Housing estates, schools and car parks want a guard on the move all night without paying for a second person. They need a wheeled security patrol robot. It follows mapped routes outdoors, films by day and night, lets people call for help on a screen, speaks to passers-by and returns to its dock by itself. Children and drunks will touch it, and one press must halt it. Between sites it travels in a small van, lifted in by two people. Stripped of its covers, the same base is also sold as a carrier.

The maker is a small machine builder with a metal shop. It can't spread costly tooling over this volume, and two fitters do all final assembly.

| Need | Target or limit |
|---|---|
| Volume | 150 a year |
| Width, through gates | 850 mm at most |
| Length and height, in the van | 1,100 and 1,200 mm at most |
| Mass | 50 kg at most |
| Speed | 2 m/s |
| Supply and drive power | 24 V, 800 W |
| Ramps and banks | 30 degrees |
| Kerbs, up and down | 100 mm |
| Load on the bare base | 100 kg |
| Shift on one charge | 8 h, a quarter of it driving |
| Main camera | on any bearing within 3 s while the robot stands |
| Rough handling | 100 N pull or twist at its top, no damage |
| Running into a person ahead | stops by itself, presses with 120 N at most |
| Dock | two sprung contacts, 64 mm apart, 165 mm above the ground |
| Weather | rain and road spray all year |
| Works cost; tooling | €9,000 each; €20,000 in all |

---

**What the ground asks of the wheels**

I reckon with 57 kg for the robot and 157 kg with the load. On a 30 degree bank the empty robot needs 57 × 9.81 × 0.5 × 0.16 m / 2 = 22 N m on each side, and the loaded base 62 N m. A 100 mm kerb rules out small wheels, because one of 160 mm meets the edge above its own axle. I take 320 mm wheels in front and 260 mm behind, with pneumatic tyres as the only springs.

**Steering without castors**

Two driven wheels and two castors would be simplest. But a 260 mm castor with 50 mm of trail sweeps a 370 mm circle. Two of them fill 740 mm of the width and leave no room for frame or battery. So all four wheels are fixed and driven, and the robot steers by running its sides at different speeds.

Four gear motors would do it, at 3.4 kg each. One motor a side, with a chain to the rear axle, saves about 4 kg net. Sprockets of 16 and 13 teeth match the 320 and 260 mm tyres exactly, so the wheels don't fight each other.

**Torque, chain and axles**

Each side has a 400 W servo motor with a 25:1 right-angle reducer, which makes up the 800 W. At 3,000 rpm the front wheel turns at 120 rpm, or 2.0 m/s. The motor's 1.27 N m rated and 3.2 peak give 28 and 72 N m at the axle at 90% efficiency. The rated torque covers the 22, and the peak covers the 62 for short climbs. The brake's 3 N m holds 75 N m at the axle.

If all 72 N m go to the rear, the chain pulls 72 / 0.0326 = 2.2 kN; an 08B chain breaks at about 18. The sprocket overhangs the bearings, so the inner one takes 2.2 × 86 / 56 = 3.4 kN, about half the static rating of a 6204. The 20 mm axles are turned from C45. The worst section is the front hub's keyway, at about 190 MPa while turning on the spot, against a yield above 300. Fatigue, which governs a turning axle, is still to be worked out there, and may ask for stronger steel. Each rear housing slides 5 mm either way against a jack screw, to take up weld scatter and chain wear.

**A frame that the chain can't fold**

The frame is sawn 25 mm square tube in S235, welded in a jig; that suits a metal shop and needs little tooling. The chain runs some 82 mm below the rails' middle, so its pull would put 180 N m into a rail. That is 175 MPa before counting the bolt holes, too near 235 for a load that returns at every hard start. A 10 × 20 mm tie, welded between the axle brackets 97 mm under the rail's middle, turns each side into a girder. I estimate 93 MPa at the rail's holes with it, still to be proved under load.

The 3.6 kg battery hangs between the axles, its underside 98.5 mm above the ground. Bent aluminium covers close the belly. The rear one dips to 82 mm, below kerb height, so its tail ramps up at 60 degrees within the tyres' outline.

**Touching people gently**

Sensors hold the speed to 0.15 m/s near anything. The bumper slides 12 mm on two guides. Its switches open within 2 mm, the electronics take 25 ms (3.8 mm), and braking on wet ground takes 2.9 mm: under 9 in all. Two springs of 1.9 N/mm press with 50 N at rest and 96 N at full travel. Rubber buffers give 4 mm more. The gap to the nose is about 19 mm, so a longer stroke doesn't fit. The bumper unbolts from its sliding yoke, whose mount is meant to bend before the frame does.

**A head that turns, and gives way**

The robot could turn bodily to aim its camera, but that scrubs the tyres each time. I turn the head instead. A 60 rpm gear motor with 24 and 96 teeth gives 90 degrees a second, and a slip ring lets it turn without end. The lidar sits on top, centred 1,026 mm up, and looks out all round over the dome.

100 N on the dome's 181 mm radius is 18 N m. On the acetal gear that means 377 N on one tooth and 102 MPa at its root, where acetal bears about 65. So the pinion runs between two dry linings: 2 faces × 0.3 × 230 N × 9.4 mm = 1.3 N m, just above the motor's peak of 1.2. The head then slips at 5.8 N m, or 32 N at the dome.

A straight pull of 100 N at the very top puts 100 × 340 / 27 = 1.26 kN on the upper bearing, about half its static rating. Below it, an 80 × 2 mm aluminium column carries head and arms down to the frame. It sees 14 MPa at its lower cable ports. The plastic torso carries neither.

**Covers for 150 a year**

A moulding tool for a metre-long shell would use up the tooling money alone, and laid-up glass fibre costs hours that two fitters don't have. The bonnet is therefore curved in one direction only: a laser-cut ABS sheet, formed hot over a buck. Torso and hatch are made the same way. Flanks, deck, pedestal, collar and neck band need double curves or flanges and are vacuum formed. Arms, the bezels of chest and screen, and the flanks' fitting blocks are sintered in PA12, which needs no tool. Trays are laser-cut 5052 sheet. Computer, drivers, sensors, wheels, chains and gear motors are bought.

**Wires and weather**

Liners beside the tyres, a front bulkhead and floors on foam or sealant shut the electrics in; fans draw through filters. The drives' current passes a 100 A fuse, main switch and contactor, then a 50 A fuse for each driver. The stop button works through a safety relay, with no computer between. It stops the drives at once and drops the contactor 0.6 s later. The button sits on the torso, to the right of the screen and 686 mm up. Below the screen it would sit at 538, and ISO 13850 starts at 600. Leads rise through the column, and power and network pass the slip ring into the head.

**Assembly and service**

Frame, drives and chains come first, then column and trays, wired on the bench. The finished shell is lowered over the column and plugged in through its hatch and side openings. Battery, doors, wheels, flanks and bumper follow, then torso, pan drive, arms and head. Four screws let the battery tray down on the floor, 93 mm high, and it slides out under the front guard at 101. The driver and branch fuses are reached through the locked tail hatch.

**Check against the brief**

- Volume: no piece needs a hard moulding tool, but two fitters' hours for three robots a week are still to be worked out.
- Size: met, at 728 wide, 996 long and 1,067 high.
- Mass: missed. The pieces add up to about 57 kg, to be weighed. Four driven wheels and the full battery are what I would have to give up. Seven kilograms, and whatever the tail edge, grips and new scanner, battery and tyres add, must come off piece by piece before release, so that nobody lifts 28 kg. The model has no grips for lifting yet. I haven't yet shown that lighter pieces alone can give that much.
- Speed, 24 V and 800 W: met.
- 30 degrees: missed. The bumper's end caps strike the ramp's foot by 6 mm and must sit 8 mm higher; the tail's skirt clears by under 1 and needs trimming. The torque is there, though with the load only for short climbs. Grip and tipping are to be tested; with the weight midway on the 453 mm wheelbase, its centre must stay below about 390 mm. Wet grip will fail: the slope asks for tan 30° = 0.58, and the 2.9 mm of braking counts on 0.4. Until softer tyres are found and proved, steep ramps and banks stay off its routes, because it can't tell wet ground from dry.
- Kerbs: missed by calculation. Even with evenly shared weight, the rear tyres need √(100 / 160) = 0.79 of grip against 0.7 on dry tarmac; larger or better-biting ones must be tested. Loaded, and with the chain's take-up at one end, I estimate only 3 mm between rear guard and kerb.
- 100 kg: to be tested on the frame. Turning on the spot with it on dry tarmac needs about 0.7 × 1,540 N × 226 / 498 × 0.16 m = 78 N m a side against 72, so the loaded base must turn in a wide arc.
- Shift: 583 usable Wh at an estimated 103 W driving and 45 W standing give 9.8 h; to be tested. That is 59.5 W on average, so for 8 h the new scanner may draw 583 / 8 − 59.5 = 13 W at most. At 80% of its capacity an aged battery gives 7.8 h even without it, so a larger one is needed.
- Camera: met. Half a turn takes 180 / 90 = 2 s, and 2.1 N m start and stop even 10 kg at the dome's rim in 0.3 s each.
- Handling: to be tested. Gear, bearings and column hold by calculation; the dome, its fixing and the clutch's wear are unproved. The pull's 107 N m may also tip it: 50 kg, balanced midway, resist with only 111, so the balance is still to be worked out.
- Touch: missed. The springs keep it to 96 N only if the robot stops within the bumper's travel, which is to be tested. Nothing gives way behind, where only sensors guard, so the controller caps the reverse speed at 0.15 m/s. The tail still needs a soft pressure-sensitive edge on the safety relay, for which the length leaves 104 mm. Its depth is to be worked out with the reach of the dock's contacts. The edge must lie above the charging contacts and sonars, to clear the dock and the foot of a 30 degree ramp. Ahead, a safety-rated outdoor scanner must stop the drives through the same relay, lest a missed person be hit at 2 m/s; it is too tall for the present one's bay, so its place and cost are to be worked out. The model below has no tail edge, safety-rated scanner, new tyres, larger battery, grips, raised bumper, trimmed skirt or lighter pieces yet, and edge, scanner, mass and quotes hold up its release.
- Dock: to be checked with the tail edge, which its contacts must pass under. The pads themselves fit: they reach from 155 to 180 mm and are 48 wide.
- Weather: to be tested.
- Cost: not costed, nor is the tooling; both need quotes before release. Formed and printed covers, sawn tube and bought drives serve it.

One more compromise remains: reaching the computer means taking off a flank and a front wheel.

design.py (build123d, millimetres) builds the pieces and their assembly, and ends with product, the parts list, where each made piece names the folder of its shop programs. Its other words: bodies: what moves as one, the first standing still; joins: how the copies of a body hold; joints: a tree, each at 0 in the pose drawn; after: joints that move first; holds_by: the pair that keeps a setting, or hand, or load; stops: copies that meet at the end of a range; couples: gears, screws, belts and cables; followers: pushed along until they touch; rolls: how it runs on the floor; springs: their two ends; cables: drawn only; order: each copy with the way it comes from, and how far; show: about six seconds of the product at work; comes_out: pulls right out; along: threaded on before the wire is fixed; carries: the load of its use; yearly: how many are made in a year; spec: the ratings, loads, sizes and flows of such a product; drives: what moves each axis; tools: tool points with their payload; unit: two parts of one bought reducer or screw. Part 1 of 6:

FILE: design.py
"""Four-wheeled outdoor patrol robot. It faces -y, +x is its own left, and the origin lies under the torso's axis."""

import math
from functools import cache, partial
from itertools import accumulate

from build123d import *


SIDES = (1, -1)  # left, right
OVER, UNDER, AHEAD, BEHIND = (0, 0, 1), (0, 0, -1), (0, -1, 0), (0, 1, 0)
UP = (Align.CENTER, Align.CENTER, Align.MIN)
DOWN = (Align.CENTER, Align.CENTER, Align.MAX)
CLEAR = {3: 3.4, 4: 4.5, 5: 5.5, 6: 6.6, 8: 9}  # clearance holes, ISO 273
PITCH = {3: 0.5, 4: 0.7, 5: 0.8, 6: 1, 8: 1.25, 12: 1.75}  # coarse threads, ISO 261
WALL = 3  # of the formed and rolled shells
BOND = 0.1  # adhesive between bonded pieces
SEAM = 0.1  # play at the free face of a formed shell
FOAM, FOAM_GAP = 3, 2  # foam seals, and the gap that they are squeezed into
INSERTS = {3: (4, 4, 4.6), 4: (5.6, 8, 6.3), 5: (6.4, 6, 7.1), 6: (8, 12, 8.7)}  # heat-set inserts: the hole that each is melted into, its length, and its size over the knurl

# ---- Base shell
SKIRT_Z, SEAM_X, FLANK_GAP = 120, 230, 1.5
BONNET_Y, BONNET_RISE = -481, 102  # the middle of the sheet at the front skirt, and its heading there
BONNET_BENDS = [(28, 153, 69), (4, 265, 13), (4, 1060, 33), (4, 165, 27), (56, 150, 41)]  # a flat, then a radius and its angle
BONNET_END = 94  # the last flat, down to the rear skirt
SWITCH_X, SWITCH_HOLE = (128, -128), 22.3  # reset button and charge display on the tail
HATCH, HATCH_R, HATCH_LAP, HATCH_RIB, HATCH_PLAY = (200, 176), 5, 12, 14, 1  # the locked opening between them, and how deep the hatch's ribs reach into it
HATCH_DROP, HATCH_LOCK_X, HATCH_LOCK, HATCH_CAM = 14, 76, (16, 22, 10), (34, 14, 2.5)  # from the start of the tail's curve; the locks' barrel, flange and cylinder
TAIL_SONAR_X = 130  # two sonars look back, for reversing and docking
WELL, WELL_Y, WELL_R, LEAD_HOLE = (250, 400), -40, 40, 32  # openings under the deck and the lamp pods
FLANK_W, FLANK_FOOT, FLANK_MID = 124, 80, -40  # width; height and y of the point that its sections shrink toward
FLANK_FULL = {"front": (1.4, 9.4), "rear": (2.5, 10), "top front": (1.8, 1.95), "top rear": (2.1, 3.4)}
FLANK_DRAFT = 0.018
ARCH_OUTER = [(-449, 110), (-449, 174), (-420, 234), (-362, 284), (-295, 309), (-235, 314), (-172, 294), (-125, 252), (-103, 190), (-101, 110)]
ARCH_INNER = [(-427, 110), (-427, 174), (-402, 224), (-355, 266), (-295, 291), (-233, 296), (-176, 280), (-136, 241), (-115, 185), (-113, 110)]
ARCH_LIGHT_T, ARCH_PANEL_T, ARCH_LAP = 2.4, 3, 14  # light and panel are bonded on the flank's face, which reaches this far under the panel
REAR_ARCH, REAR_ARCH_LEAN, REAR_ARCH_R, REAR_ARCH_FLARE = (365, 189, 112), 6, 131, 1.4  # x, y, z of the rear panel's centre
REAR_ARCH_EDGE = 1.2  # the rear light's flare ends in a step, not a knife edge
LED_W, LED_T, LED_END, LED_IN = 3, 1, 135, 4  # the strips behind the arch lights: width, thickness, their ends' height, and how far inside the front arch's edge
LED_HOLES, LED_HOLE_D = [(-107, 141), (70, 138)], 8  # y and z of the front and the rear strip's lead holes
LED_GAP, WAIST_LIGHT = 0.5, (168, 4, 10)  # air before a strip's lit face; the waist strip's lit face, width and height
SONAR_D, SONAR_L, SONARS = 16, 20, [(-474, 184, 269, 0.5), (300, 312, 302, 6)]  # y, z, x near which each lies, and how far it stands out
LAMP_X, LAMP_Y, LAMP_Z, POD_D, LAMP_D, BEZEL_D = 135, -466, 294, 56, 48, 58
SLOT_Z, SLOT_W, SLOT_H, SLOT_DEEP, SLOT_RIM, SLOT_PLAY = 184, 268, 18, 7, 2, 0.7
DECK_Z, DECK_SLOPE, DECK_DRAFT = 429, 3, 3  # its top on the torso's axis, the top's slope and the wall's draft
DECK_PLAN = [(0, -461), (32, -451), (62, -425), (100, -376), (135, -317), (168, -250), (196, -170), (216, -80), (224, 20), (223, 100), (208, 152), (160, 196), (85, 224), (0, 233)]
DECK_FLAT_Y, DECK_CREASE, DECK_NOSE, DECK_EDGE = -225, (-369, 398), 36.5, 6  # where the top starts to fall, its crease, the nose's slope, the edge radius
STRIP_W, STRIP_H, STRIP_IN = 8, 5, 1.5  # deck light
CAMERA_D, CAMERA_L, NOSE_CAMERA, HEAD_CAMERA = 15, 24, (-469, 298), (-181, 850)  # y and z of the two small lenses
RIB_X, RIB_T, RIB_DEEP, RIB_LUG = 222, 6, 22, 40  # ribs under the bonnet's edges
BLOCK_W, BLOCK_H, RIB_BOLT_X, FLANK_BOLT_X = 24, 24, 208, (244, 300, 244)  # blocks by which bonnet and flanks are screwed to the frame
CONTACT_X, CONTACT, CONTACT_SCREW, CONTACT_BLOCK = 32, (48, 26, 3), 14, (126, 38, 8)  # charging contacts
STUD_L, LUG = 30, (10, 0.8, 14)  # their M5 terminal studs, and the leads' ring lugs: ring, thickness, tongue
LINER_X, LINER_NOTCHES, NOTCH_H = 145, [(-66, 16), (324, 8)], 8  # wheel-house liners: inner face; y, width and height of the leads' notches
DOOR, DOOR_Y, DOOR_Z, DOOR_LAP, DOOR_SCREW, DOOR_SEAL = (180, 60), (-228, 200), 288, 9, 104, (6, 1.5)  # two service openings in each liner
TAIL_FLOOR_Y, TAIL_NOTCH, TAIL_LAP, TAIL_GROMMET, TAIL_GROMMET_AT = 345, (107, 377), 11, (14, 10), (-131, 375)  # the floor behind the power tray

# ---- Bumper
BUMPER_D, BUMPER_WALL, BUMPER_Y, BUMPER_Z, BUMPER_HALF = 25, 2.5, -547, 150, 250
CRANK_BACK, CRANK_ANGLE, CRANK_R, CRANK_FLAT = 26, 20, 75, 44
STAY_W, STAY_T, STAY_BOLT_Y, STAY_BOLT_GRID = 40, 10, -427, (24, 26)  # hidden behind the cranked middle

# ---- The bumper's sprung mount, and the scanner above it
BUMPER_TRAVEL, BUFFER_GIVE = 12, 4  # free travel, and how far the rubber buffers give after it
YOKE_Y, YOKE_HALF, YOKE_T, PRONG_X, PRONG_W, PRONG_END = (-450, -404), 116, 8, 62, 8, -360
GUIDE_X, GUIDE_Y, GUIDE_D, GUIDE_SLOT, GUIDE_COLLAR, GUIDE_PLAY, GUIDE_WASHER = 100, -420, 12, 13, (26, 13), 1, (22, 2)
PRONG_SLOT, PRONG_RISE = (18, 10.6), 0.3  # 1 under the prongs and 1.6 over them, for the scatter of plate, bend and coat
MOUNT_T, MOUNT_Y, MOUNT_WALL, MOUNT_BOLT_Y, BUFFER_D = 4, (-470, -372), 36, (-418, -322), 20  # from its front edge to its rear wall
SPRING_WIRE, SPRING_D, SPRING_COILS, SPRING_FREE = 1.4, 15, 7, 45  # 1.9 N/mm: the pair presses with 50 N at rest and 96 N at the buffers
TRIP_SWITCH, TRIP_STROKE, TRIP_PLUNGER, TRIP_SCREW_X = (30, 16, 22), 2, (4, 6), 10
SCANNER, SCANNER_TURRET, SCANNER_SCREW_X = (40, 40, 18), (36, 20), 12
GROUND_SENSOR, GROUND_TILT, GROUND_AT, GROUND_SCREWS, GROUND_LEAD = (30, 20, 12), 45, ((-452, 128), (304, 136)), (10, 26), 5  # y and z of the front and the rear pair's lenses

# ---- Torso and arms
TORSO_R, WAIST_Z, TORSO_Z, TORSO_TOP, COLLAR_TOP = 178, 567, 585, 796, 806
PEDESTAL_DRAFT, FLARE_R, FLARE_OUT, PEDESTAL_FOOT = 1.1, (27, 48), 207, 213  # the flare's width and half its height, where it runs out, and its edge
WAIST_R, RING_T, RING_IN, RING_LUG, WAIST_SCREW_GRID = 174, 6, 160, 12, (282, 132)
TORSO_FLOAT = 3  # how far the torso shifts each way on its screws, to be centred on the column
COLLAR_SCREW_R, COLLAR_BLOCK = 163, (155, 24, 20)  # a block's inner edge, its width, and its lap on the torso
STOP_ANGLE, STOP_Z = 135, 686  # the stop button, on the torso beside the screen
CHEST_Y, CHEST_Z, CHEST_W, CHEST_H, CHEST_RIM, WINDOW_D, WINDOW_Z = -191, 697, 80, 150, 5, 64, 729
DEPTH_CAMERA, PERSON_SENSOR, PERSON_Z, CHEST_PORT = (42, 23, 42), (24, 5, 20), 672, (9, 652, 758)  # port: half angle, bottom, top
SCREEN, SCREEN_VIEW, SCREEN_Y, SCREEN_Z, SCREEN_PORT = (150, 9, 230), (136, 217), 181, 686, (19, 616, 756)  # upright, on the torso's back
SCREEN_WALL, SCREEN_RIM, SCREEN_PLAY = 2, 5, 0.4  # its bezel
VESA, VESA_DEEP = 75, 7  # VESA MIS-D 75, M4
ARM_AT, ARM_SWING, ARM_TOE, ARM_RADII, ARM_WALL = (204, -35, 664), 9.5, 2.5, (22, 52, 140), 2.5
ARM_FLAT_X, ARM_STEP_Z, ARM_STEP_R = 213, 653, 8
HUB_Y, HUB_Z, HUB_RING, HUB_RING_L, HUB_CAP_D = -26, 725, (78, 70), 12, 66
SHOULDER_D, SHOULDER_X, SHOULDER_PCD, SHOULDER_BORE, CLAMP_D, CLAMP_T = 40, (159, 183), 26, 10, 36, 3
CAP_PLUG, CAP_CORD, CAP_SQUEEZE = 4.5, 1.5, 0.3  # an O-ring holds and seals each cap
SHOULDER_HOLE, SHOULDER_SEAL = 52.5, (8, 168, 179)  # the torso's hole round each spacer; the foam that fills it, and the radii between which it lies

# ---- Head
DOME_R, DOME_Z, DOME_RIM_Z, NECK_Z, NECK_R, NECK_BAND_Z = 181, 837, 840, 811, 168, 824
VISOR_Z, VISOR_W, VISOR_H, SCOOP_R, SCOOP_OUT, SCOOP_RISE, SCOOP_SWEEP = 906, 212, 82, 41, 192, 22.3, 23
EYE, EYE_BACK, EYE_PLATE = [(28, 903), (88, 914), (76, 890), (52, 881), (35, 890)], -102, (186, 48, 3)
EYE_Z, EYE_BOARD, EYE_SCREW_X, EYE_BOSS = 899, (170, 36, 1.6), 14, 5
KNOB_R, KNOB_WALL, KNOB_Z, KNOB_SEAT, KNOB_DRAFT = 41, 2.5, 1026, 1012, 3  # the skirt has draft
CROWN_R, CROWN_W, CROWN_H, CROWN_RAYS = 96, 4, 1.9, 18
CROWN_STRIP, CROWN_LEAD = (2, 0.8), 2.5  # the LED strip under ring and rays, and its lead's hole
HEAD_PLATE_Z, HEAD_PLATE_T, NECK_POST, NECK_POST_R, NECK_HOLE = 839, 3, 25, 100, 70
HEAD_DISC_R, HEAD_ARM_W, MIC_D, MIC_H, MIC_Y, SOUND_HOLE = 112, 44, 60, 10, -128, 44
POST_D, POST_R, SEAT_Z, SEAT_D, SEAT_T, SEAT_LEAD = 8, 43, 999, 98, 3, 16  # the lidar's mast
HOOK_X, HOOK_Y, HOOK_Z, HOOK_LEAD, HOOK_PLAY, HOOK_TURN = 160, (4, 42), (827, 862), 2, 0.3, 8  # the dome's bayonet hooks, and the turn that frees them
LOCK_ANGLE, LOCK_Z, LOCK_PROUD = 10.5, 832, 0.25  # the screw that locks one of them, at the back, where the band forms a little thick
LIDAR_R, LIDAR_PCD = 30, 40
HEAD_FAN_Y, HEAD_VENT_X, VENT_D, DUCT_MOUTH, DUCT_WALL, SEAT_VENT = 124, 130, 54, (26, 992, 38), 1.2, (34.5, 7)  # the head's cooling; the mouth's y, z and bore
NIGHT_CAMERA_R, SWITCH_AT, GNSS_AT = 148, (76, 0), (-78, 0)
LENS_D, LENS_L, HOOD_D = 14, 10, 22  # the night cameras' lenses and their foam hoods

# ---- Wheels
FRONT_Y, REAR_Y = -268, 185
FRONT_D, FRONT_W, FRONT_RIM, FRONT_LUGS = 320, 130, 264, 30
REAR_D, REAR_W, REAR_RIM, REAR_LUGS = 260, 92, 208, 26
TREAD, RIM_LIP, RIM_WALL, SPOKES, SPOKE_T, RIM_DISC, RIM_PILOT, WHEEL_PCD = 4, 7, 3, 6, 4, 8, 40, 70

# ---- Drive train
CHAIN_PITCH, ROLLER, CHAIN_LINKS, FRONT_TEETH, REAR_TEETH = 12.7, 8.51, 86, 16, 13  # ISO 606 08B-1
CHAIN_INNER, CHAIN_MIDDLE, CHAIN_W, CHAIN_PLATE, CHAIN_PIN, TOOTH_T = 7.75, 11.3, 17, 11.8, 4.45, 7.2
SPROCKET_L, SPROCKET_HUB, SPROCKET_X, SPROCKET_SCREW_X = 22, 37, 94, 110
AXLE_D, AXLE_PLAY, SEAT_FIT, AXLE_COLLAR, AXLE_THREAD, AXLE_THREAD_L, AXLE_STARTS = 20, 0.02, 0.012, 27, 12, 22, (46, 90)  # front and rear
KEY_W, KEY_DEEP, KEYWAY_TOP = 6, 3.5, 12.8  # DIN 6885 for a 20 shaft
PRESS = 0.02  # keyways are P9
BORE_PLAY, END_FLOAT = 0.02, 0.2  # bearings are tight on their shafts only: the outer rings slide in G7 bores, between shoulders that leave them this float
DRIVE_KEY, SPROCKET_KEY, HUB_KEY = (81.5, 63), (103, 20), 28  # middle and length
BEARING_D, BEARING_W, BEARING_RING = 47, 14, 28.6  # 6204-2RS
HOUSING_D, HOUSING_FLANGE, HOUSING_FLANGE_T, HOUSING_PCD, SPACER_D, SPACER_L = 55, 80, 8, 67, 26, 42
HUB_L, HUB_D, HUB_PILOT, HUB_FLANGE, HUB_FLANGE_T, AXLE_WASHER_T = 33, 36, 7, 88, 12, 5
HUB_HOLE, HUB_HOLE_R = 18, 31  # lightening holes
REDUCER_D, REDUCER_X, REDUCER_PCD, SLEEVE_D, RATIO = 110, (22, 86), 94, 34, 25
MOTOR_W, MOTOR_AT, MOTOR_L, BRAKE_L, ENCODER_L = 60, 82, 88, 36, 24  # 60 frame, from the axle back
REAR_FLANGE, REAR_BOLT_GRID, NUT_BAR, JACK_Z, JACK_L = 86, (32, 69), (48, 12), 18, 40
TAKE_UP = 5  # each rear housing slides this far each way, for the frame's scatter and the chain's wear; a cranked link takes back 6.35

# ---- Frame and trays
TUBE, TUBE_WALL, TUBE_R, RAIL_X, RAIL_Z = 25, 1.5, 2.5, 125, 215  # the rails' inner face and underside
STATIONS, END_TUBE_X, OUTRIGGER_X, CROSS_Y = (-445, -30, 345), 256, 318, 67
LIGHT_WALL = 1.2  # of end tubes and outriggers, which carry the shell
TIE, TIE_Y, TIE_Z = (10, 20), (-229, 152), 130  # the tube between each side's axle brackets
PLATE_T, FRONT_PLATE, REAR_PLATE, PLATE_FLANGE, LAP = 4, (130, 104), (112, 85), 26, 18  # axle brackets: width and lower edge
BEND_R = {1.5: 1.5, 2: 2, 4: 4, 6: 8}  # inside radius for each thickness
TRAY_T, TRAY_X, BELLY_T, BELLY_Z, BELLY_Y, BELLY_BOLT_Y = 1.5, 144, 2, 92, (-106, 126), (-94, 94)
BELLY_FLANGE, BELLY_TONGUE, BELLY_SCREW_Y, BELLY_SCREW_Z = 26, (112, 152), (-80, 44), 106  # the screws lie under the skirt, between the tyres
FRONT_GUARD, REAR_GUARD = (101, (-199, -108), (-108, -338)), (82, (243, 304), (156, 312))  # floor, side walls, and the floor's open and closed ends
GUARD_BOLT_Y = (-186, -136, 254, 294)
RAMP_RUN, RAMP_SLOPE = 32, 60  # the rear guard's tail rises inside the tyres' outline, clear of a kerb's edge
RIVET_NUTS = {5: (7, 10, 1, 12, 5.5), 8: (11, 16, 1.5, 16.5, 8)}  # hole, head and its height, body, thread
HEAD_WAY = {4: 8.5, 5: 9.5, 6: 11}  # holes that let a screw's head into a tube
BATTERY, BATTERY_Y, STRAP_W, STRAP_FOOT, PAD_T, CRADLE_H = (156, 160, 80), 47, 30, 18, 3, 70
BATTERY_SOCKET, BATTERY_SOCKET_AT = (26, 12, 16), (-36, 140)  # on its back: size, then x and z
SPEAKER, SPEAKER_Y, SPEAKER_Z = (76, 76, 34), 5, 150
POWER_Y, POWER_BOLT_Y, POWER_GROMMET, FLOOR_GROMMET = (84, 357), (106, 316), (-10, 148), (103, -12)
PANEL_X, PANEL_Y, PANEL_Z, PANEL, PANEL_SCREW = (82, 0, -50), 342, 268, (102, 288, 371), (40, 363)  # main switch, brake release and the tail's plug; half width, top and foot's end
OUTLET, OUTLET_AT, BULKHEAD_GAP, BULKHEAD_FOAM = (54, 42), (96, 309), 4.5, 6  # the bay's air outlet, and the seal round its front wall
BOX_Y, BOX_H, BOX_BOLT_Y = (-360, -104), 80, (-344, -122)
GROMMET_D, GROMMET_X, NOSE_GROMMET_X, PORT_Z = 30, (100, 0, -100), 40, 280
PLUG_X, PLUG_D, PLUG_L = (170, 260, 200), 12, 44  # the flanks' in-line plugs, on the front end tube, the outriggers and the rear end tube
FAN, FAN_HOLES, FAN_X = (60, 15), 50, -62
FILTER_T, COWL, COWL_WALL, FAN_FLANGE = 3, (41, 26), 1.2, 2.5
BOARD, BOARD_AT, BOARD_HOLES, BOARD_POST = (130, 84, 1.6), (40, -200), (122, 76), 8

# ---- Column and pan joint
COLUMN_D, COLUMN_WALL, FOOT, FOOT_T, FOOT_BOLT_X, COLUMN_PORT, UPPER_PORT_Z = 80, 2, 160, 8, 60, 25, 640
FOOT_SCALLOP = (50, 105)  # radius and centre
PORT_GROMMET = (21, 5)  # its bore, and the groove that spans the curved wall
CAP, CAP_T, CAP_BOLT_GRID, BEAM_Z, BEAM_T, BEAM_W, BEAM_FOOT = (112, 88), 6, (92, 64), 752, 6, 60, 700
BEAM_MIDDLE = (66, -58, 82)  # the wide middle: half its length, its front and its back
BEAM_HOLE, BEAM_HOLES = 26, (84, 120)  # lightening holes
SHIMS = (6, 12, 3)  # under the beam; from none to twice as many set the neck's gap
PAN_D, PAN_BEARING, PAN_BEARING_W, PAN_RING = 25, 37, 7, 28.8  # 6805-2RS
PAN_HOUSING, PAN_PILOT, PAN_FLANGE, PAN_FLANGE_T, PAN_PCD, PAN_FOOT, PAN_LOWER = 56, 46, 74, 7, 64, 708, 724
CIRCLIP_T, CIRCLIP_GROOVE, CIRCLIP_SLOT = 1.2, 23.9, 1.3  # DIN 471 25 x 1.2
SPINDLE_BORE, ROTOR_SEAT, ROTOR_STUB, COUPLING = 12, (13, 13), (8, 10), (7.3, 13.5)  # the coupling is hose to DIN 73379
GEAR_KEY, GEAR_KEY_DEEP, GEAR_KEYWAY_TOP = (16, 8, 7), 4, 17.3  # DIN 6885 for a 28 shaft
SPINDLE_SEAT, SPINDLE_STEM, SPINDLE_FLANGE, SPINDLE_PCD, SPINDLE_PILOT, SPINDLE_END = 28, 33, 62, 48, 20, 720
MODULE, GEAR_TEETH, PINION_TEETH, GEAR_Z, GEAR_T, GEAR_HUB, BACKLASH = 1, 96, 24, 764, 8, (56, 10), 0.15
PAN_MOTOR_D, PAN_MOTOR_L, PAN_MOTOR_PCD, PAN_SHAFT, PAN_SHAFT_L, PAN_SHAFT_LEAD = 28, 84, 22, 6, 27, 0.5
HOME_R, HOME_MAGNET, HOME_LEAD_X, HOME_SCREW_X, SLIP_RING_PCD = 37, 6, 62, 72, 48

# ---- The pan pinion's slip clutch
CLUTCH_D, CLUTCH_FLANGE_T, CLUTCH_PLATE_T, CLUTCH_PLAY = 21, 1.5, 2, 0.3  # it lies within the pinion's root circle, so that the gear passes it
CLUTCH_STEM, CLUTCH_PITCH, CLUTCH_FLATS, CLUTCH_GRIP, CLUTCH_TIP = 10, 1, 8, 5.5, 1.5  # M10 x 1; its flats drive the plates, and take a spanner above the nuts
PINION_BORE, PINION_PLAY, PINION_LEAD, PINION_SCREW_Z = 16, 0.06, 0.3, 5
LINING_BORE, LINING_T, LINING_WEAR = 16.6, 1.5, 0.5
DISC_SPRING, DISC_FREE, DISC_FITTED, DISC_COUNT = (20, 10.2, 0.8), 1.35, 1.25, 4  # DIN 2093 B 20, stacked alternately: they press with 230 N
CLUTCH_NUT_H = 5  # two thin nuts, locked on each other where the pinion slips at 1.3 N m

# ---- Worked out from the sizes above
FRAME_TOP, RAIL_MID, RAIL_OUT = RAIL_Z + TUBE, RAIL_X + TUBE / 2, RAIL_X + TUBE
TRAY_TOP, BEAM_TOP, HEAD_PLATE_TOP = FRAME_TOP + TRAY_T, BEAM_Z + BEAM_T, HEAD_PLATE_Z + HEAD_PLATE_T
PLATE_X = RAIL_X - PLATE_T  # the axle brackets' inner face, where the inner bearings start
BELLY_X, FOOT_Z = RAIL_OUT + RIVET_NUTS[5][2], FRAME_TOP + RIVET_NUTS[8][2]  # on the rivet nuts' heads
HOUSING_L = 2 * BEARING_W + SPACER_L
CHAIN_X = SPROCKET_X + TOOTH_T / 2
PAN_CENTRES = MODULE * (GEAR_TEETH + PINION_TEETH) / 2
TAIL_FLOOR_Z = TRAY_TOP + FOAM_GAP
FRONT_Z, REAR_Z = FRONT_D / 2, REAR_D / 2
FRONT_PITCH_R, REAR_PITCH_R = (CHAIN_PITCH / 2 / math.sin(math.pi / n) for n in (FRONT_TEETH, REAR_TEETH))
CENTRES = math.hypot(REAR_Y - FRONT_Y, FRONT_Z - REAR_Z)
CHAIN_FALL = math.degrees(math.asin((FRONT_Z - REAR_Z) / CENTRES))
FRONT_HUB_X = PLATE_X + HOUSING_L
REAR_HUB_X = FRONT_HUB_X + SPACER_L
COLLAR_X = SPROCKET_X + SPROCKET_L
MOTOR_X = sum(REDUCER_X) / 2
BOX_TOP, LIDAR_Z = FRAME_TOP + BOX_H, SEAT_Z + SEAT_T
NECK_TOP, COLLAR_RIM, WAIST_TOP = DOME_RIM_Z - FOAM_GAP, TORSO_TOP + FOAM_GAP, TORSO_Z - FOAM_GAP
STAY_Z = BUMPER_Z - STAY_T / 2
YOKE_Z, YOKE_MID = STAY_Z - YOKE_T, STAY_Z - YOKE_T / 2
MOUNT_TOP = YOKE_Z - GUIDE_COLLAR[1]  # of its floor
MOUNT_Z = MOUNT_TOP - MOUNT_T


def sin(degrees):
    return math.sin(math.radians(degrees))


def cos(degrees):
    return math.cos(math.radians(degrees))


def tan(degrees):
    return math.tan(math.radians(degrees))


def circle_of(radius, count, start=0):
    return [(radius * cos(start + 360 * k / count), radius * sin(start + 360 * k / count)) for k in range(count)]


def corners(w, h):
    return [(x * w / 2, y * h / 2) for x in SIDES for y in SIDES]


def both_halves(half):
    return [*half, *[(-x, y) for x, y in half[::-1]]]


def at(point, z=(0, 0, 1), x=None):
    """A place: the piece's origin at point, its z along z."""
    return Plane(origin=tuple(point), z_dir=tuple(z), x_dir=tuple(x) if x else None).location


def polygon(points, plane=Plane.XY):
    with BuildSketch(plane) as sketch:
        with BuildLine():
            Polyline(*points, close=True)
        make_face()
    return sketch.sketch


def turned(points):
    """The solid that a half section of (r, z) points sweeps about z."""
    with BuildPart() as part:
        revolve(polygon(points, Plane.XZ), Axis.Z)
    return part.part


def block(x0, x1, y0, y1, z0, z1):
    return Solid.make_box(x1 - x0, y1 - y0, z1 - z0, Plane((x0, y0, z0)))


def rod(d, start, way, length):
    return Solid.make_cylinder(d / 2, length, Plane(tuple(start), z_dir=tuple(way)))


def mirrored(shape):
    with BuildPart() as part:
        add(shape.mirror(Plane.YZ))
    return part.part


# ================================================================ Base shell

BONNET_RUNS = [run for flat, r, angle in BONNET_BENDS for run in ((flat, 0), (r * math.radians(angle), angle))] + [(BONNET_END, 0)]
BONNET_KNOTS = [0, *accumulate(length for length, _ in BONNET_RUNS)]
BONNET_L = BONNET_KNOTS[-1]


def bonnet_at(s, out=0.0):
    """y, z and heading at the distance s along the middle of the bonnet's sheet, and out from it."""
    y, z, heading = BONNET_Y, SKIRT_Z, BONNET_RISE
    for k, (length, angle) in enumerate(BONNET_RUNS):
        step = s if k == len(BONNET_RUNS) - 1 else min(s, length)
        turn = angle * step / length
        chord = 2 * length / math.radians(angle) * sin(turn / 2) if angle else step
        y, z, heading, s = y + chord * cos(heading - turn / 2), z + chord * sin(heading - turn / 2), heading - turn, s - step
    return y - out * sin(heading), z + out * cos(heading), heading


def solve(f, low, high):
    """Where the rising function f passes zero."""
    for _ in range(40):
        low, high = ((low + high) / 2, high) if f((low + high) / 2) < 0 else (low, (low + high) / 2)
    return low


def bonnet_s(y=None, z=None, out=WALL / 2):
    """The distance along the bonnet at which its top passes y, or its front passes z."""
    if z is None:
        return solve(lambda s: bonnet_at(s, out)[0] - y, 80, BONNET_L + 100)
    return solve(lambda s: bonnet_at(s, out)[1] - z, 0, BONNET_KNOTS[4])


def bonnet_plane(x, s, out=WALL / 2):
    y, z, heading = bonnet_at(s, out)
    return Plane((x, y, z), x_dir=(1, 0, 0), z_dir=(0, -sin(heading), cos(heading)))


def bonnet_edges(out, start=0, end=BONNET_L):
    point = lambda s: (0, *bonnet_at(s, out)[:2])
    knots = [start, *[min(max(s, start), end) for s in BONNET_KNOTS[1:-1]], end]
    return [Edge.make_three_point_arc(point(a), point((a + b) / 2), point(b)) if angle else Edge.make_line(point(a), point(b))
            for a, b, (_, angle) in zip(knots, knots[1:], BONNET_RUNS) if b > a]


def bonnet_band(outer, inner, *ends):
    """The section between two depths of the bonnet's curve, on x = 0."""
    a, b = bonnet_edges(outer, *ends), bonnet_edges(inner, *ends)
    return Face(Wire([*a, *b, Edge.make_line(a[0] @ 0, b[0] @ 0), Edge.make_line(a[-1] @ 1, b[-1] @ 1)]))


def bonnet_patch(opening, outer, inner, grow=0):
    """A rounded rectangle (middle, width, length, radius) that follows the bonnet's curve, between two depths."""
    s, w, length, r = opening
    with BuildPart() as patch:
        extrude(bonnet_band(outer + 10, inner - 10, s - length / 2 - grow, s + length / 2 + grow), w / 2 + grow, both=True)
        fillet([edge for edge in patch.edges() if abs(edge.length - outer + inner - 20) < 1e-4], r + grow)
        extrude(bonnet_band(outer, inner), SEAM_X, both=True, mode=Mode.INTERSECT)
    return patch.part


@cache
def under_bonnet(out):
    """All that lies under the bonnet's curve, taken at a depth."""
    edges = bonnet_edges(out, -30, BONNET_L + 30)
    return Solid.extrude(Face(Wire([*edges, Edge.make_line(edges[-1] @ 1, edges[0] @ 0)])).moved(Pos(-300, 0, 0)), (600, 0, 0))


SWITCH_S, CONTACT_S = (BONNET_KNOTS[8] + BONNET_KNOTS[9]) / 2, BONNET_L - BONNET_END / 2
SLOT_S, STAY_S, NOSE_S = bonnet_s(z=SLOT_Z), bonnet_s(z=BUMPER_Z), bonnet_s(z=NOSE_CAMERA[1] - 1)
HATCH_OPENING = (BONNET_KNOTS[7] + HATCH_DROP + HATCH[1] / 2, *HATCH, HATCH_R)
WELL_OPENING = (bonnet_s(y=WELL_Y), *WELL, WELL_R)
SLOPE = bonnet_plane(0, SWITCH_S)
HATCH_ENDS = [SLOPE.to_local_coords(bonnet_plane(0, HATCH_OPENING[0] + way * HATCH[1] / 2, 0).origin).Y for way in (-1, 1)]
CONTACT_SCREWS = [side * CONTACT_X + way * CONTACT_SCREW for side in SIDES for way in SIDES]
CONTACT_HOLES = [(x, CLEAR[3]) for x in CONTACT_SCREWS] + [(side * CONTACT_X, CLEAR[5]) for side in SIDES]
BONNET_HOLES = [  # x, distance along the sheet, width, height; all have round ends
    (0, SLOT_S, *[size + 2 * (SLOT_RIM + SLOT_PLAY) for size in (SLOT_W, SLOT_H)]),
    (0, STAY_S, STAY_W + 20, STAY_T + 8),
    (0, NOSE_S, LEAD_HOLE, LEAD_HOLE + 4),
    *[(side * LAMP_X, bonnet_s(z=LAMP_Z + 1), LEAD_HOLE / 2, LEAD_HOLE) for side in SIDES],
    *[(x, SWITCH_S, SWITCH_HOLE, SWITCH_HOLE) for x in SWITCH_X],
    *[(x, CONTACT_S, d, d) for x, d in CONTACT_HOLES],
    *[(side * TAIL_SONAR_X, CONTACT_S, SONAR_D, SONAR_D) for side in SIDES],
]


def round_ended(w, h, plane=Plane.XY):
    with BuildSketch(plane) as sketch:
        Circle(w / 2) if w == h else SlotOverall(max(w, h), min(w, h), rotation=90 * (h > w))
    return sketch.sketch


def make_bonnet():
    with BuildPart() as bonnet:
        extrude(bonnet_band(WALL / 2, -WALL / 2), SEAM_X, both=True)
        for x, s, w, h in BONNET_HOLES:
            if w == h:
                extrude(round_ended(w, h, bonnet_plane(x, s)), 10, both=True, mode=Mode.SUBTRACT)
            else:  # cut flat, the nose's slots open outward as it is formed
                loft([round_ended(w, h * (1 + out / BONNET_BENDS[0][1]), bonnet_plane(x, s, out)) for out in (-2 * WALL, WALL)], ruled=True, mode=Mode.SUBTRACT)
        add(bonnet_patch(WELL_OPENING, WALL, -WALL), mode=Mode.SUBTRACT)
        with BuildSketch(SLOPE):
            with Locations((0, sum(HATCH_ENDS) / 2)):
                RectangleRounded(HATCH[0], HATCH_ENDS[1] - HATCH_ENDS[0], HATCH_R)
        extrude(amount=-20, mode=Mode.SUBTRACT)
    return bonnet.part


HATCH_IN = WALL / 2 + FOAM_GAP
HATCH_OUT = HATCH_IN + WALL
HATCH_GRIP = HATCH_OUT + WALL / 2  # from the locks' flanges to their cams
LOCK_HOLE, HATCH_RIB_X = HATCH_LOCK[0] + 0.4, HATCH[0] / 2 - HATCH_PLAY
HATCH_LOCKS = [bonnet_plane(side * HATCH_LOCK_X, SWITCH_S, HATCH_OUT).location * Rot(0, 0, 90 - 90 * side) for side in SIDES]


def make_tail_hatch():
    """Covers main switch, brake release, fuses and the tail's plug. Two key locks draw it down on its seal."""
    with BuildPart() as hatch:
        add(bonnet_patch(HATCH_OPENING, HATCH_OUT, HATCH_IN, HATCH_LAP))
        add([place * rod(LOCK_HOLE, OVER, UNDER, WALL + 2) for place in HATCH_LOCKS], mode=Mode.SUBTRACT)
    return hatch.part


@cache
def make_hatch_rib():
    """Stiffens the hatch and finds the opening. A lock's cam turns out through its slot."""
    (s, _, length, _), (reach, w, t), middle = HATCH_OPENING, HATCH_CAM, bonnet_plane(0, SWITCH_S, 0)
    half = length / 2 - HATCH_R + HATCH_PLAY
    with BuildPart() as rib:
        extrude(bonnet_band(HATCH_IN, -HATCH_RIB - 1, s - half, s + half), RIB_T, dir=(1, 0, 0))
        split(bisect_by=middle.offset(-HATCH_RIB))
        add(middle * block(0, RIB_T, -w, reach, -WALL / 2 - t - HATCH_PLAY, HATCH_PLAY - WALL / 2), mode=Mode.SUBTRACT)
    return rib.part


def make_hatch_seal():
    with BuildPart() as seal:
        add(bonnet_patch(HATCH_OPENING, HATCH_IN, HATCH_IN - FOAM, HATCH_LAP / 2 + 3))
        add(bonnet_patch(HATCH_OPENING, HATCH_OUT, -WALL, HATCH_LAP / 2 - 3), mode=Mode.SUBTRACT)
    return seal.part


def make_lead_seal():
    """Shuts the way under the deck, round the nose camera's lead."""
    with BuildPart() as seal:
        add(bonnet_patch((NOSE_S, LEAD_HOLE, LEAD_HOLE, 0), -WALL / 2, -WALL / 2 - FOAM, 10))
        add(rod(4, (0, *NOSE_CAMERA), BEHIND, 80), mode=Mode.SUBTRACT)
    return seal.part


def make_tail_floor():
    """Bonded between the liners and into the tail. It passes round the switch panel as the shell comes down, and lands on foam on the power tray."""
    back = bonnet_at(solve(lambda s: TAIL_FLOOR_Z + WALL - bonnet_at(s, -WALL / 2)[1], SWITCH_S, BONNET_L), -WALL / 2)[0]
    half = [(LINER_X, back), (LINER_X, TAIL_FLOOR_Y), (TAIL_NOTCH[0], TAIL_FLOOR_Y), TAIL_NOTCH]
    with BuildPart() as floor:
        with BuildSketch():
            add(polygon(both_halves(half)[::-1]))
            with Locations(TAIL_GROMMET_AT):
                Circle(TAIL_GROMMET[0] / 2, mode=Mode.SUBTRACT)
        extrude(amount=WALL)
    return floor.part


def make_tail_seal():
    (x, y), edge = TAIL_NOTCH, lambda off: [(TRAY_X, TAIL_FLOOR_Y + off), (x + off, TAIL_FLOOR_Y + off), (x + off, y + off)]
    with BuildPart() as tape:
        extrude(polygon(both_halves(edge(TAIL_LAP - 3)) + both_halves(edge(2))[::-1]), FOAM, dir=OVER)
    return tape.part


@cache
def rib_outline():
    with BuildSketch(Plane.YZ) as rib:
        add(Plane.YZ.to_local_coords(bonnet_band(-WALL / 2, -WALL / 2 - RIB_DEEP)))
        with Locations(*[(y, FRAME_TOP + 2) for y in STATIONS]):  # lugs for the blocks
            Rectangle(RIB_LUG, 200, align=(Align.CENTER, Align.MIN))
        add(Plane.YZ.to_local_coords(bonnet_band(-WALL / 2, -155)), mode=Mode.INTERSECT)
        with Locations((STATIONS[0], FRAME_TOP + 2)):  # passes the front end tube
            Rectangle(TUBE + 5, 200, align=(Align.CENTER, Align.MAX), mode=Mode.SUBTRACT)
        with Locations((0, SKIRT_Z + 15)):
            Rectangle(1200, 100, align=(Align.CENTER, Align.MAX), mode=Mode.SUBTRACT)
    return rib.sketch


@cache
def make_bonnet_rib():
    with BuildPart() as rib:
        extrude(rib_outline(), RIB_T, dir=(1, 0, 0))
    return rib.part


LINER_Z, DOOR_SCREWS = FRAME_TOP + FOAM_GAP, [(side * DOOR_SCREW, 0) for side in SIDES]


@cache
def make_wheel_liner():
    """Stands on foam along a rail and is bonded under the bonnet, so that the tyres' spray stays out of the electrics' bay."""
    edges = bonnet_edges(-WALL / 2)
    with BuildPart() as liner:
        with BuildSketch(Plane.YZ):
            add(Plane.YZ.to_local_coords(Face(Wire([*edges, Edge.make_line(edges[-1] @ 1, edges[0] @ 0)]))))
            with Locations((0, LINER_Z)):
                Rectangle(1200, 200, align=(Align.CENTER, Align.MAX), mode=Mode.SUBTRACT)
            for y, w in LINER_NOTCHES:
                with Locations((y, LINER_Z)):
                    RectangleRounded(w, 2 * NOTCH_H, 3, mode=Mode.SUBTRACT)
            with Locations(*[(y, DOOR_Z) for y in DOOR_Y]):
                RectangleRounded(*DOOR, 4, mode=Mode.SUBTRACT)
                with Locations(*DOOR_SCREWS):
                    Circle(RIVET_NUTS[5][0] / 2, mode=Mode.SUBTRACT)
        extrude(amount=WALL, dir=(1, 0, 0))
    return liner.part


@cache
def make_liner_seal():
    with BuildPart() as tape:
        with Locations((0, (STATIONS[0] + STATIONS[2]) / 2, FRAME_TOP)):
            Box(WALL + 1, STATIONS[2] - STATIONS[0] + TUBE / 2, FOAM, align=UP)
    return tape.part


def flank_section(t):
    """The bonnet's curve, shrunk as the flank closes in from the seam (t = 0) toward its widest point (t = 1)."""
    across = 1 - (1 - t) ** 3.2
    front, rear, top_front, top_rear = ((1 - across**n) ** (1 / k) * (1 - FLANK_DRAFT * across) for n, k in FLANK_FULL.values())
    past = SKIRT_Z - FLANK_FOOT
    runs = [-past + (BONNET_L + 2 * past) * k / 40 for k in range(41)]
    seam = [bonnet_at(s, WALL / 2)[:2] for s in runs]
    y0, y1 = seam[0][0], seam[-1][0]
    ya, yb = FLANK_MID + (y0 - FLANK_MID) * front, FLANK_MID + (y1 - FLANK_MID) * rear
    along = [(y - y0) / (y1 - y0) for y, _ in seam]
    points = [(SEAM_X + FLANK_W * across, ya + u * (yb - ya), FLANK_FOOT + (z - FLANK_FOOT) * (top_front + u * (top_rear - top_front))) for u, (_, z) in zip(along, seam)]
    return Wire([Edge.make_spline(points, parameters=runs)])


@cache
def flank_face():
    face = Shell.make_loft([flank_section(0.92 * k / 13) for k in range(14)]).faces()[0]
    return face if face.normal_at().X > 0 else -face


@cache
def flank_layer(out, thick):
    """A layer of the flank's shape, moved out sideways."""
    return Solid.thicken(flank_face(), -thick).moved(Pos(out, 0, 0))


@cache
def flank_skin(thick):
    """A layer that is bonded on the flank's outer face."""
    return Solid.thicken(flank_face(), thick).moved(Pos(BOND, 0, 0))


def flank_spot(y, z, x):
    """The plane that touches the flank nearest to a point."""
    point = flank_face().closest_points((x, y, z))[0]
    return Plane(point, z_dir=flank_face().normal_at(point))


def sonar_planes():
    """The faces of the left flank's sonars. The front one lies flush; the rear one is set level in the sloping skin, so that it doesn't look at the sky."""
    front, rear = (flank_spot(y, z, x) for y, z, x, _ in SONARS)
    level = Plane(rear.origin, z_dir=(rear.z_dir.X, rear.z_dir.Y, 0))
    return [plane.offset(sonar[3]) for plane, sonar in zip((front, level), SONARS)]


def arch_curve(points, grow=0.0):
    """The edge of a front wheel arch, on x = 0."""
    line = Edge.make_spline([(0, y, z) for y, z in points])
    return Edge.make_spline([line @ (k / 24) + Vector(1, 0, 0).cross(line % (k / 24)) * grow for k in range(25)])


def arch(points, grow=0.0):
    line = arch_curve(points, grow)
    return Solid.extrude(Face(Wire([line, Edge.make_line(line @ 1, line @ 0)])), (400, 0, 0))


ABOVE_SKIRT = (SEAM_X + FLANK_GAP, 400, -600, 600, SKIRT_Z, 500)


@cache
def make_left_flank():
    with BuildPart() as flank:
        add(flank_layer(0, WALL))
        add(block(*ABOVE_SKIRT), mode=Mode.INTERSECT)
        add(arch(ARCH_INNER, -ARCH_LAP), mode=Mode.SUBTRACT)
        for face in sonar_planes():
            extrude(round_ended(SONAR_D, SONAR_D, face.offset(2)), -SONAR_L - 2, mode=Mode.SUBTRACT)
        for y, z in LED_HOLES:
            add(rod(LED_HOLE_D, (SEAM_X, y, z), (1, 0, 0), 2 * FLANK_W), mode=Mode.SUBTRACT)
    return flank.part


def make_right_flank():
    return mirrored(make_left_flank())


def led_track(play):
    """The room for a front arch's LED strip, up to its lit face."""
    with BuildPart() as track:
        add(flank_layer(BOND + LED_T + play, WALL))
        add(block(*ABOVE_SKIRT[:4], LED_END - play, 500), mode=Mode.INTERSECT)
        add(arch(ARCH_OUTER, play - LED_IN), mode=Mode.INTERSECT)
        add(arch(ARCH_OUTER, -play - LED_IN - LED_W), mode=Mode.SUBTRACT)
    return track.part


@cache
def make_left_front_arch_light():
    with BuildPart() as light:
        add(flank_skin(ARCH_LIGHT_T))
        add(block(*ABOVE_SKIRT), mode=Mode.INTERSECT)
        add(arch(ARCH_OUTER), mode=Mode.INTERSECT)
        add(arch(ARCH_INNER, 0.5), mode=Mode.SUBTRACT)  # the seam takes up the panel's scatter
        add(led_track(0.3), mode=Mode.SUBTRACT)
    return light.part


def make_right_front_arch_light():
    return mirrored(make_left_front_arch_light())


@cache
def make_left_front_led_strip():
    with BuildPart() as strip:
        add(led_track(0))
        add(flank_layer(BOND, WALL), mode=Mode.SUBTRACT)
    return strip.part


def make_right_front_led_strip():
    return mirrored(make_left_front_led_strip())


@cache
def make_left_front_arch_panel():
    with BuildPart() as panel:
        add(flank_skin(ARCH_PANEL_T))
        add(block(*ABOVE_SKIRT), mode=Mode.INTERSECT)
        add(arch(ARCH_INNER, -BOND), mode=Mode.INTERSECT)
    return panel.part


def make_right_front_arch_panel():
    return mirrored(make_left_front_arch_panel())


REAR_PANEL = Plane(REAR_ARCH, x_dir=(0, 1, 0), z_dir=(cos(REAR_ARCH_LEAN), 0, sin(REAR_ARCH_LEAN)))
REAR_LEDGE = REAR_ARCH_R - 5  # the light's inner edge, under the panel


def rear_arch_edge(angle):
    """Where the rear light's flare comes down to the flank, seen on its panel."""
    r = REAR_ARCH_R + 2
    for _ in range(3):
        point = REAR_PANEL.from_local_coords((r * cos(angle), r * sin(angle)))
        gap = (flank_face().find_intersection_points(Axis(point, REAR_PANEL.z_dir))[0][0] - point).length
        r = REAR_ARCH_R + 2 + REAR_ARCH_FLARE * (gap - 1 - REAR_ARCH_EDGE)
    return r * cos(angle), r * sin(angle)

@cache
def make_left_rear_arch_light():
    r, deep = REAR_ARCH_R, 24
    with BuildPart() as light:
        add(REAR_PANEL.location * turned([(r + BOND, -1), (r + 2, -1), (r + 2 + deep * REAR_ARCH_FLARE, -deep), (REAR_LEDGE, -deep), (REAR_LEDGE, -WALL), (r + BOND, -WALL)]))
        with BuildSketch(REAR_PANEL):
            with BuildLine():
                edge = Spline([rear_arch_edge(angle) for angle in range(0, 181, 15)])
                Line(edge @ 1, edge @ 0)
            make_face()
        extrude(amount=-deep - 1, mode=Mode.INTERSECT)
        add(block(*ABOVE_SKIRT), mode=Mode.INTERSECT)
        add(flank_layer(BOND, 30), mode=Mode.SUBTRACT)
    return light.part


def make_right_rear_arch_light():
    return mirrored(make_left_rear_arch_light())


@cache
def make_rear_led_strip():
    """Taped by its foot to the back of the arch's panel; its lit face looks outward, at the diffuser."""
    with BuildPart() as strip:
        with BuildSketch(Plane.XY.offset(-WALL - BOND)):
            Circle(REAR_LEDGE - LED_GAP)
            Circle(REAR_LEDGE - LED_GAP - LED_W, mode=Mode.SUBTRACT)
            split(bisect_by=Plane.XZ.offset(REAR_ARCH[2] - LED_END), keep=Keep.BOTTOM)
        extrude(amount=-LED_W)
    return strip.part


@cache
def make_rear_arch_panel():
    with BuildPart() as panel:
        with BuildSketch():
            Circle(REAR_ARCH_R)
            split(bisect_by=Plane.XZ.offset(REAR_ARCH[2] - SKIRT_Z), keep=Keep.BOTTOM)
        extrude(amount=-WALL)
    return panel.part


def flank_block(station, way):
    """Stands over a screw of the frame, and reaches along way to the flank. It is bonded there with the flank set on the robot."""
    foot = Plane((FLANK_BOLT_X[station], STATIONS[station], FRAME_TOP), x_dir=way)
    blank = foot * block(-BLOCK_W / 2, 70, -BLOCK_W / 2, BLOCK_W / 2, 0, BLOCK_H)
    with BuildPart() as part:
        add((blank - flank_layer(0, WALL).moved(Pos(foot.x_dir * -BOND))).solids().sort_by_distance(foot.origin)[0])
        add(rod(INSERTS[6][0], foot.origin, OVER, INSERTS[6][1] + 2), mode=Mode.SUBTRACT)
    return part.part


def make_left_front_block():
    return flank_block(0, AHEAD)


def make_left_middle_block():
    return flank_block(1, (1, 0, 0))


def make_left_rear_block():
    return flank_block(2, BEHIND)


def make_right_front_block():
    return mirrored(make_left_front_block())


def make_right_middle_block():
    return mirrored(make_left_middle_block())


def make_right_rear_block():
    return mirrored(make_left_rear_block())


RIB_BLOCK_T = 2 * (RIB_X - RIB_BOLT_X)


@cache
def make_rib_block():
    with BuildPart() as foot:
        Box(RIB_BLOCK_T, BLOCK_W, BLOCK_H, align=UP)
        Hole(INSERTS[6][0] / 2)
    return foot.part


SLOT_FLANGE = (SLOT_W + 20, SLOT_H + 20)


def make_slot_insert():
    face = bonnet_plane(0, SLOT_S)
    with BuildPart() as insert:
        extrude(round_ended(*SLOT_FLANGE, face), -SLOT_DEEP)  # flange, bonded inside the bonnet
        add(under_bonnet(-WALL / 2 - 2 * BOND), mode=Mode.INTERSECT)
        extrude(round_ended(SLOT_W + 2 * SLOT_RIM, SLOT_H + 2 * SLOT_RIM, face.offset(-0.3)), 0.3 - SLOT_DEEP)
        extrude(round_ended(SLOT_W, SLOT_H, face), -SLOT_DEEP, mode=Mode.SUBTRACT)
    return insert.part


def make_slot_window():
    """The slot's floor: smoked acrylic that lets the scanner's infrared through."""
    with BuildPart() as window:
        extrude(round_ended(*SLOT_FLANGE), WALL)
    return window.part


@cache
def make_lamp_pod():
    with BuildPart() as pod:
        add(rod(POD_D, (0, LAMP_Y, LAMP_Z), (0, 1, 0), 90))
        add(rod(POD_D - 5, (0, LAMP_Y + WALL, LAMP_Z), (0, 1, 0), 90), mode=Mode.SUBTRACT)
        add(rod(10.5, (0, LAMP_Y, LAMP_Z), (0, 1, 0), WALL), mode=Mode.SUBTRACT)
        add(under_bonnet(WALL / 2 + BOND), mode=Mode.SUBTRACT)
    return pod.part


LAMP_BEZEL = [(5.25, 0), (BEZEL_D / 2, 0), (BEZEL_D / 2, 4), (LAMP_D / 2 + 1.5, 7.5), (LAMP_D / 2 + 0.1, 7.5), (LAMP_D / 2 + 0.1, 2), (5.25, 2)]


@cache
def make_lamp_bezel():
    return turned(LAMP_BEZEL)


@cache
def make_headlamp():
    with BuildPart() as lamp:
        with BuildSketch(Plane.XZ):
            with BuildLine():
                Polyline((0, 9), (0, -13), (5, -13), (5, 0), (LAMP_D / 2, 0), (LAMP_D / 2, 5.5))
                TangentArc((0, 9), (LAMP_D / 2, 5.5), tangent=(1, 0))
            make_face()
        revolve(axis=Axis.Z)
    return lamp.part


def deck_plan(z, grow=0.0):
    """Points round the deck's wall at the height z."""
    half = DECK_PLAN + [(-x, y) for x, y in DECK_PLAN[-2:0:-1]]
    line = Edge.make_spline([(x, y, 0) for x, y in half], periodic=True)
    normals = [(line % (k / 80)).cross(Vector(0, 0, 1)) for k in range(80)]
    draft = lambda normal: DECK_DRAFT + DECK_SLOPE / 2 * max(0, normal.Y) ** 2  # more at the back, as the tool leaves square to the top
    return [line @ (k / 80) + normal * ((DECK_Z - z) * tan(draft(normal)) + grow) + Vector(0, 0, z) for k, normal in enumerate(normals)]


def ring_through(points):
    return Wire([Edge.make_spline(points, periodic=True, parameters=list(range(len(points) + 1)))])


def deck_walls(grow):
    return Solid.make_loft([ring_through(deck_plan(z, grow)) for z in (255, 460)], ruled=True)


def under_deck(out):
    """All that lies under the deck's top: the sloping nose, the crease, a gentle fall and the flat that the pedestal stands on."""
    flat = lambda y: (y, DECK_Z + y * tan(DECK_SLOPE) + out)
    crease = (DECK_CREASE[0] - out * tan(DECK_NOSE / 2 + 5), DECK_CREASE[1] + out)
    nose = (crease[0] - 150 * cos(DECK_NOSE), crease[1] - 150 * sin(DECK_NOSE))
    with BuildPart() as under:
        with BuildSketch(Plane.YZ):
            with BuildLine():
                TangentArc(flat(DECK_FLAT_Y), crease, tangent=(-cos(DECK_SLOPE), -sin(DECK_SLOPE)))
                Polyline(crease, nose, (nose[0], 240), (300, 240), flat(300), flat(DECK_FLAT_Y))
            make_face()
        extrude(amount=300, both=True)
    return under.part


@cache
def deck_body(grow):
    with BuildPart() as body:
        add(deck_walls(grow))
        add(under_deck(grow), mode=Mode.INTERSECT)
        walls = body.faces().sort_by(SortBy.AREA).filter_by(GeomType.BSPLINE)
        fillet([e for face in walls for e in face.edges() if e.bounding_box().min.Z > 300], DECK_EDGE + grow)
    return body.part


DECK_TOP = Plane((0, 0, DECK_Z), x_dir=(1, 0, 0), z_dir=(0, -sin(DECK_SLOPE), cos(DECK_SLOPE)))


def on_deck(shape):
    """A shape in the coordinates of the deck's top."""
    with BuildPart() as part:
        add(shape.transform_shape(DECK_TOP.forward_transform))
    return part.part


@cache
def deck_foot():
    """The line, drawn on the deck's top, along which the deck is trimmed where its wall meets the bonnet."""
    points = []
    for low, high in zip(deck_plan(255), deck_plan(460)):
        on = lambda t: low + (high - low) * t
        t = solve(lambda t: on(t).Z - bonnet_at(bonnet_s(y=on(t).Y, out=2 * WALL), 2 * WALL)[1], 0.05, 1)
        points.append(tuple(DECK_TOP.to_local_coords(on(t)))[:2])
    return ring_through(points)


DECK_HOLE = 296  # under the pedestal
DECK_LEAD = (0, 224)  # the deck light's lead passes here


def make_deck():
    with BuildPart() as deck:
        add(deck_body(0))
        add(deck_body(-WALL), mode=Mode.SUBTRACT)
        add(under_bonnet(WALL / 2), mode=Mode.SUBTRACT)
        extrude(DECK_TOP * Face(deck_foot()), 200, both=True, mode=Mode.INTERSECT)
        add(rod(DECK_HOLE, DECK_TOP.offset(-10).origin, DECK_TOP.z_dir, 20), mode=Mode.SUBTRACT)
        add(rod(4, (*DECK_LEAD, 425), (0, 0, 1), 30), mode=Mode.SUBTRACT)
        add(rod(CAMERA_D, (0, NOSE_CAMERA[0] - 10, NOSE_CAMERA[1]), (0, 1, 0), 20), mode=Mode.SUBTRACT)
    return on_deck(deck.part)


def make_deck_light():
    with BuildPart() as strip:
        add(deck_walls(-STRIP_IN))
        add(deck_walls(-STRIP_IN - STRIP_W), mode=Mode.SUBTRACT)
        add(under_deck(STRIP_H), mode=Mode.INTERSECT)
        add(under_deck(0), mode=Mode.SUBTRACT)
    return strip.part


# ================================================================ Torso and arms


def pedestal_body(inset):
    """The pedestal's drum and flare. Sheared, so that its foot lies on the sloping deck and its wall stays upright."""
    foot = WALL - inset
    (a, b), top = FLARE_R, WAIST_Z - DECK_Z + 25
    wall = lambda z: TORSO_R + (WAIST_Z - DECK_Z - z) * tan(PEDESTAL_DRAFT)
    with BuildPart() as body:
        with BuildSketch(Plane.XZ):
            with BuildLine():
                flare = Bezier((wall(2 * b), 2 * b), (wall(b / 2), b / 2), (FLARE_OUT - a * 0.8, WALL), (FLARE_OUT, WALL), mode=Mode.PRIVATE)
                skin = Spline([flare @ (k / 12) + (flare % (k / 12)).cross(Vector(0, 0, 1)) * inset for k in range(13)], tangents=[flare % 0, flare % 1])
                Polyline(skin @ 1, (PEDESTAL_FOOT + 8, foot), (PEDESTAL_FOOT + 8, -10), (0, -10), (0, top), (wall(top) - inset, top), skin @ 0)
            make_face()
        revolve(axis=Axis.Z)
    return body.part.transform_geometry(Matrix([[1, 0, 0, 0], [0, 1, 0, 0], [0, tan(DECK_SLOPE), 1, DECK_Z], [0, 0, 0, 1]]))


STOP_PLANE = Plane((TORSO_R * cos(STOP_ANGLE), TORSO_R * sin(STOP_ANGLE), STOP_Z), x_dir=(sin(STOP_ANGLE), -cos(STOP_ANGLE), 0), z_dir=(cos(STOP_ANGLE), sin(STOP_ANGLE), 0))
STOP_SAG = 0.6  # the curved wall holds the button's nut off by this much


def make_pedestal():
    with BuildPart() as pedestal:
        add(pedestal_body(0))
        add(rod(2 * PEDESTAL_FOOT, DECK_TOP.offset(-20).origin, DECK_TOP.z_dir, 220), mode=Mode.INTERSECT)
        split(bisect_by=Plane.XY.offset(WAIST_Z), keep=Keep.BOTTOM)
        add(pedestal_body(WALL), mode=Mode.SUBTRACT)
    return on_deck(pedestal.part)


WAIST_SCREWS, COLLAR_SCREWS = corners(*WAIST_SCREW_GRID), circle_of(COLLAR_SCREW_R, 4, 45)
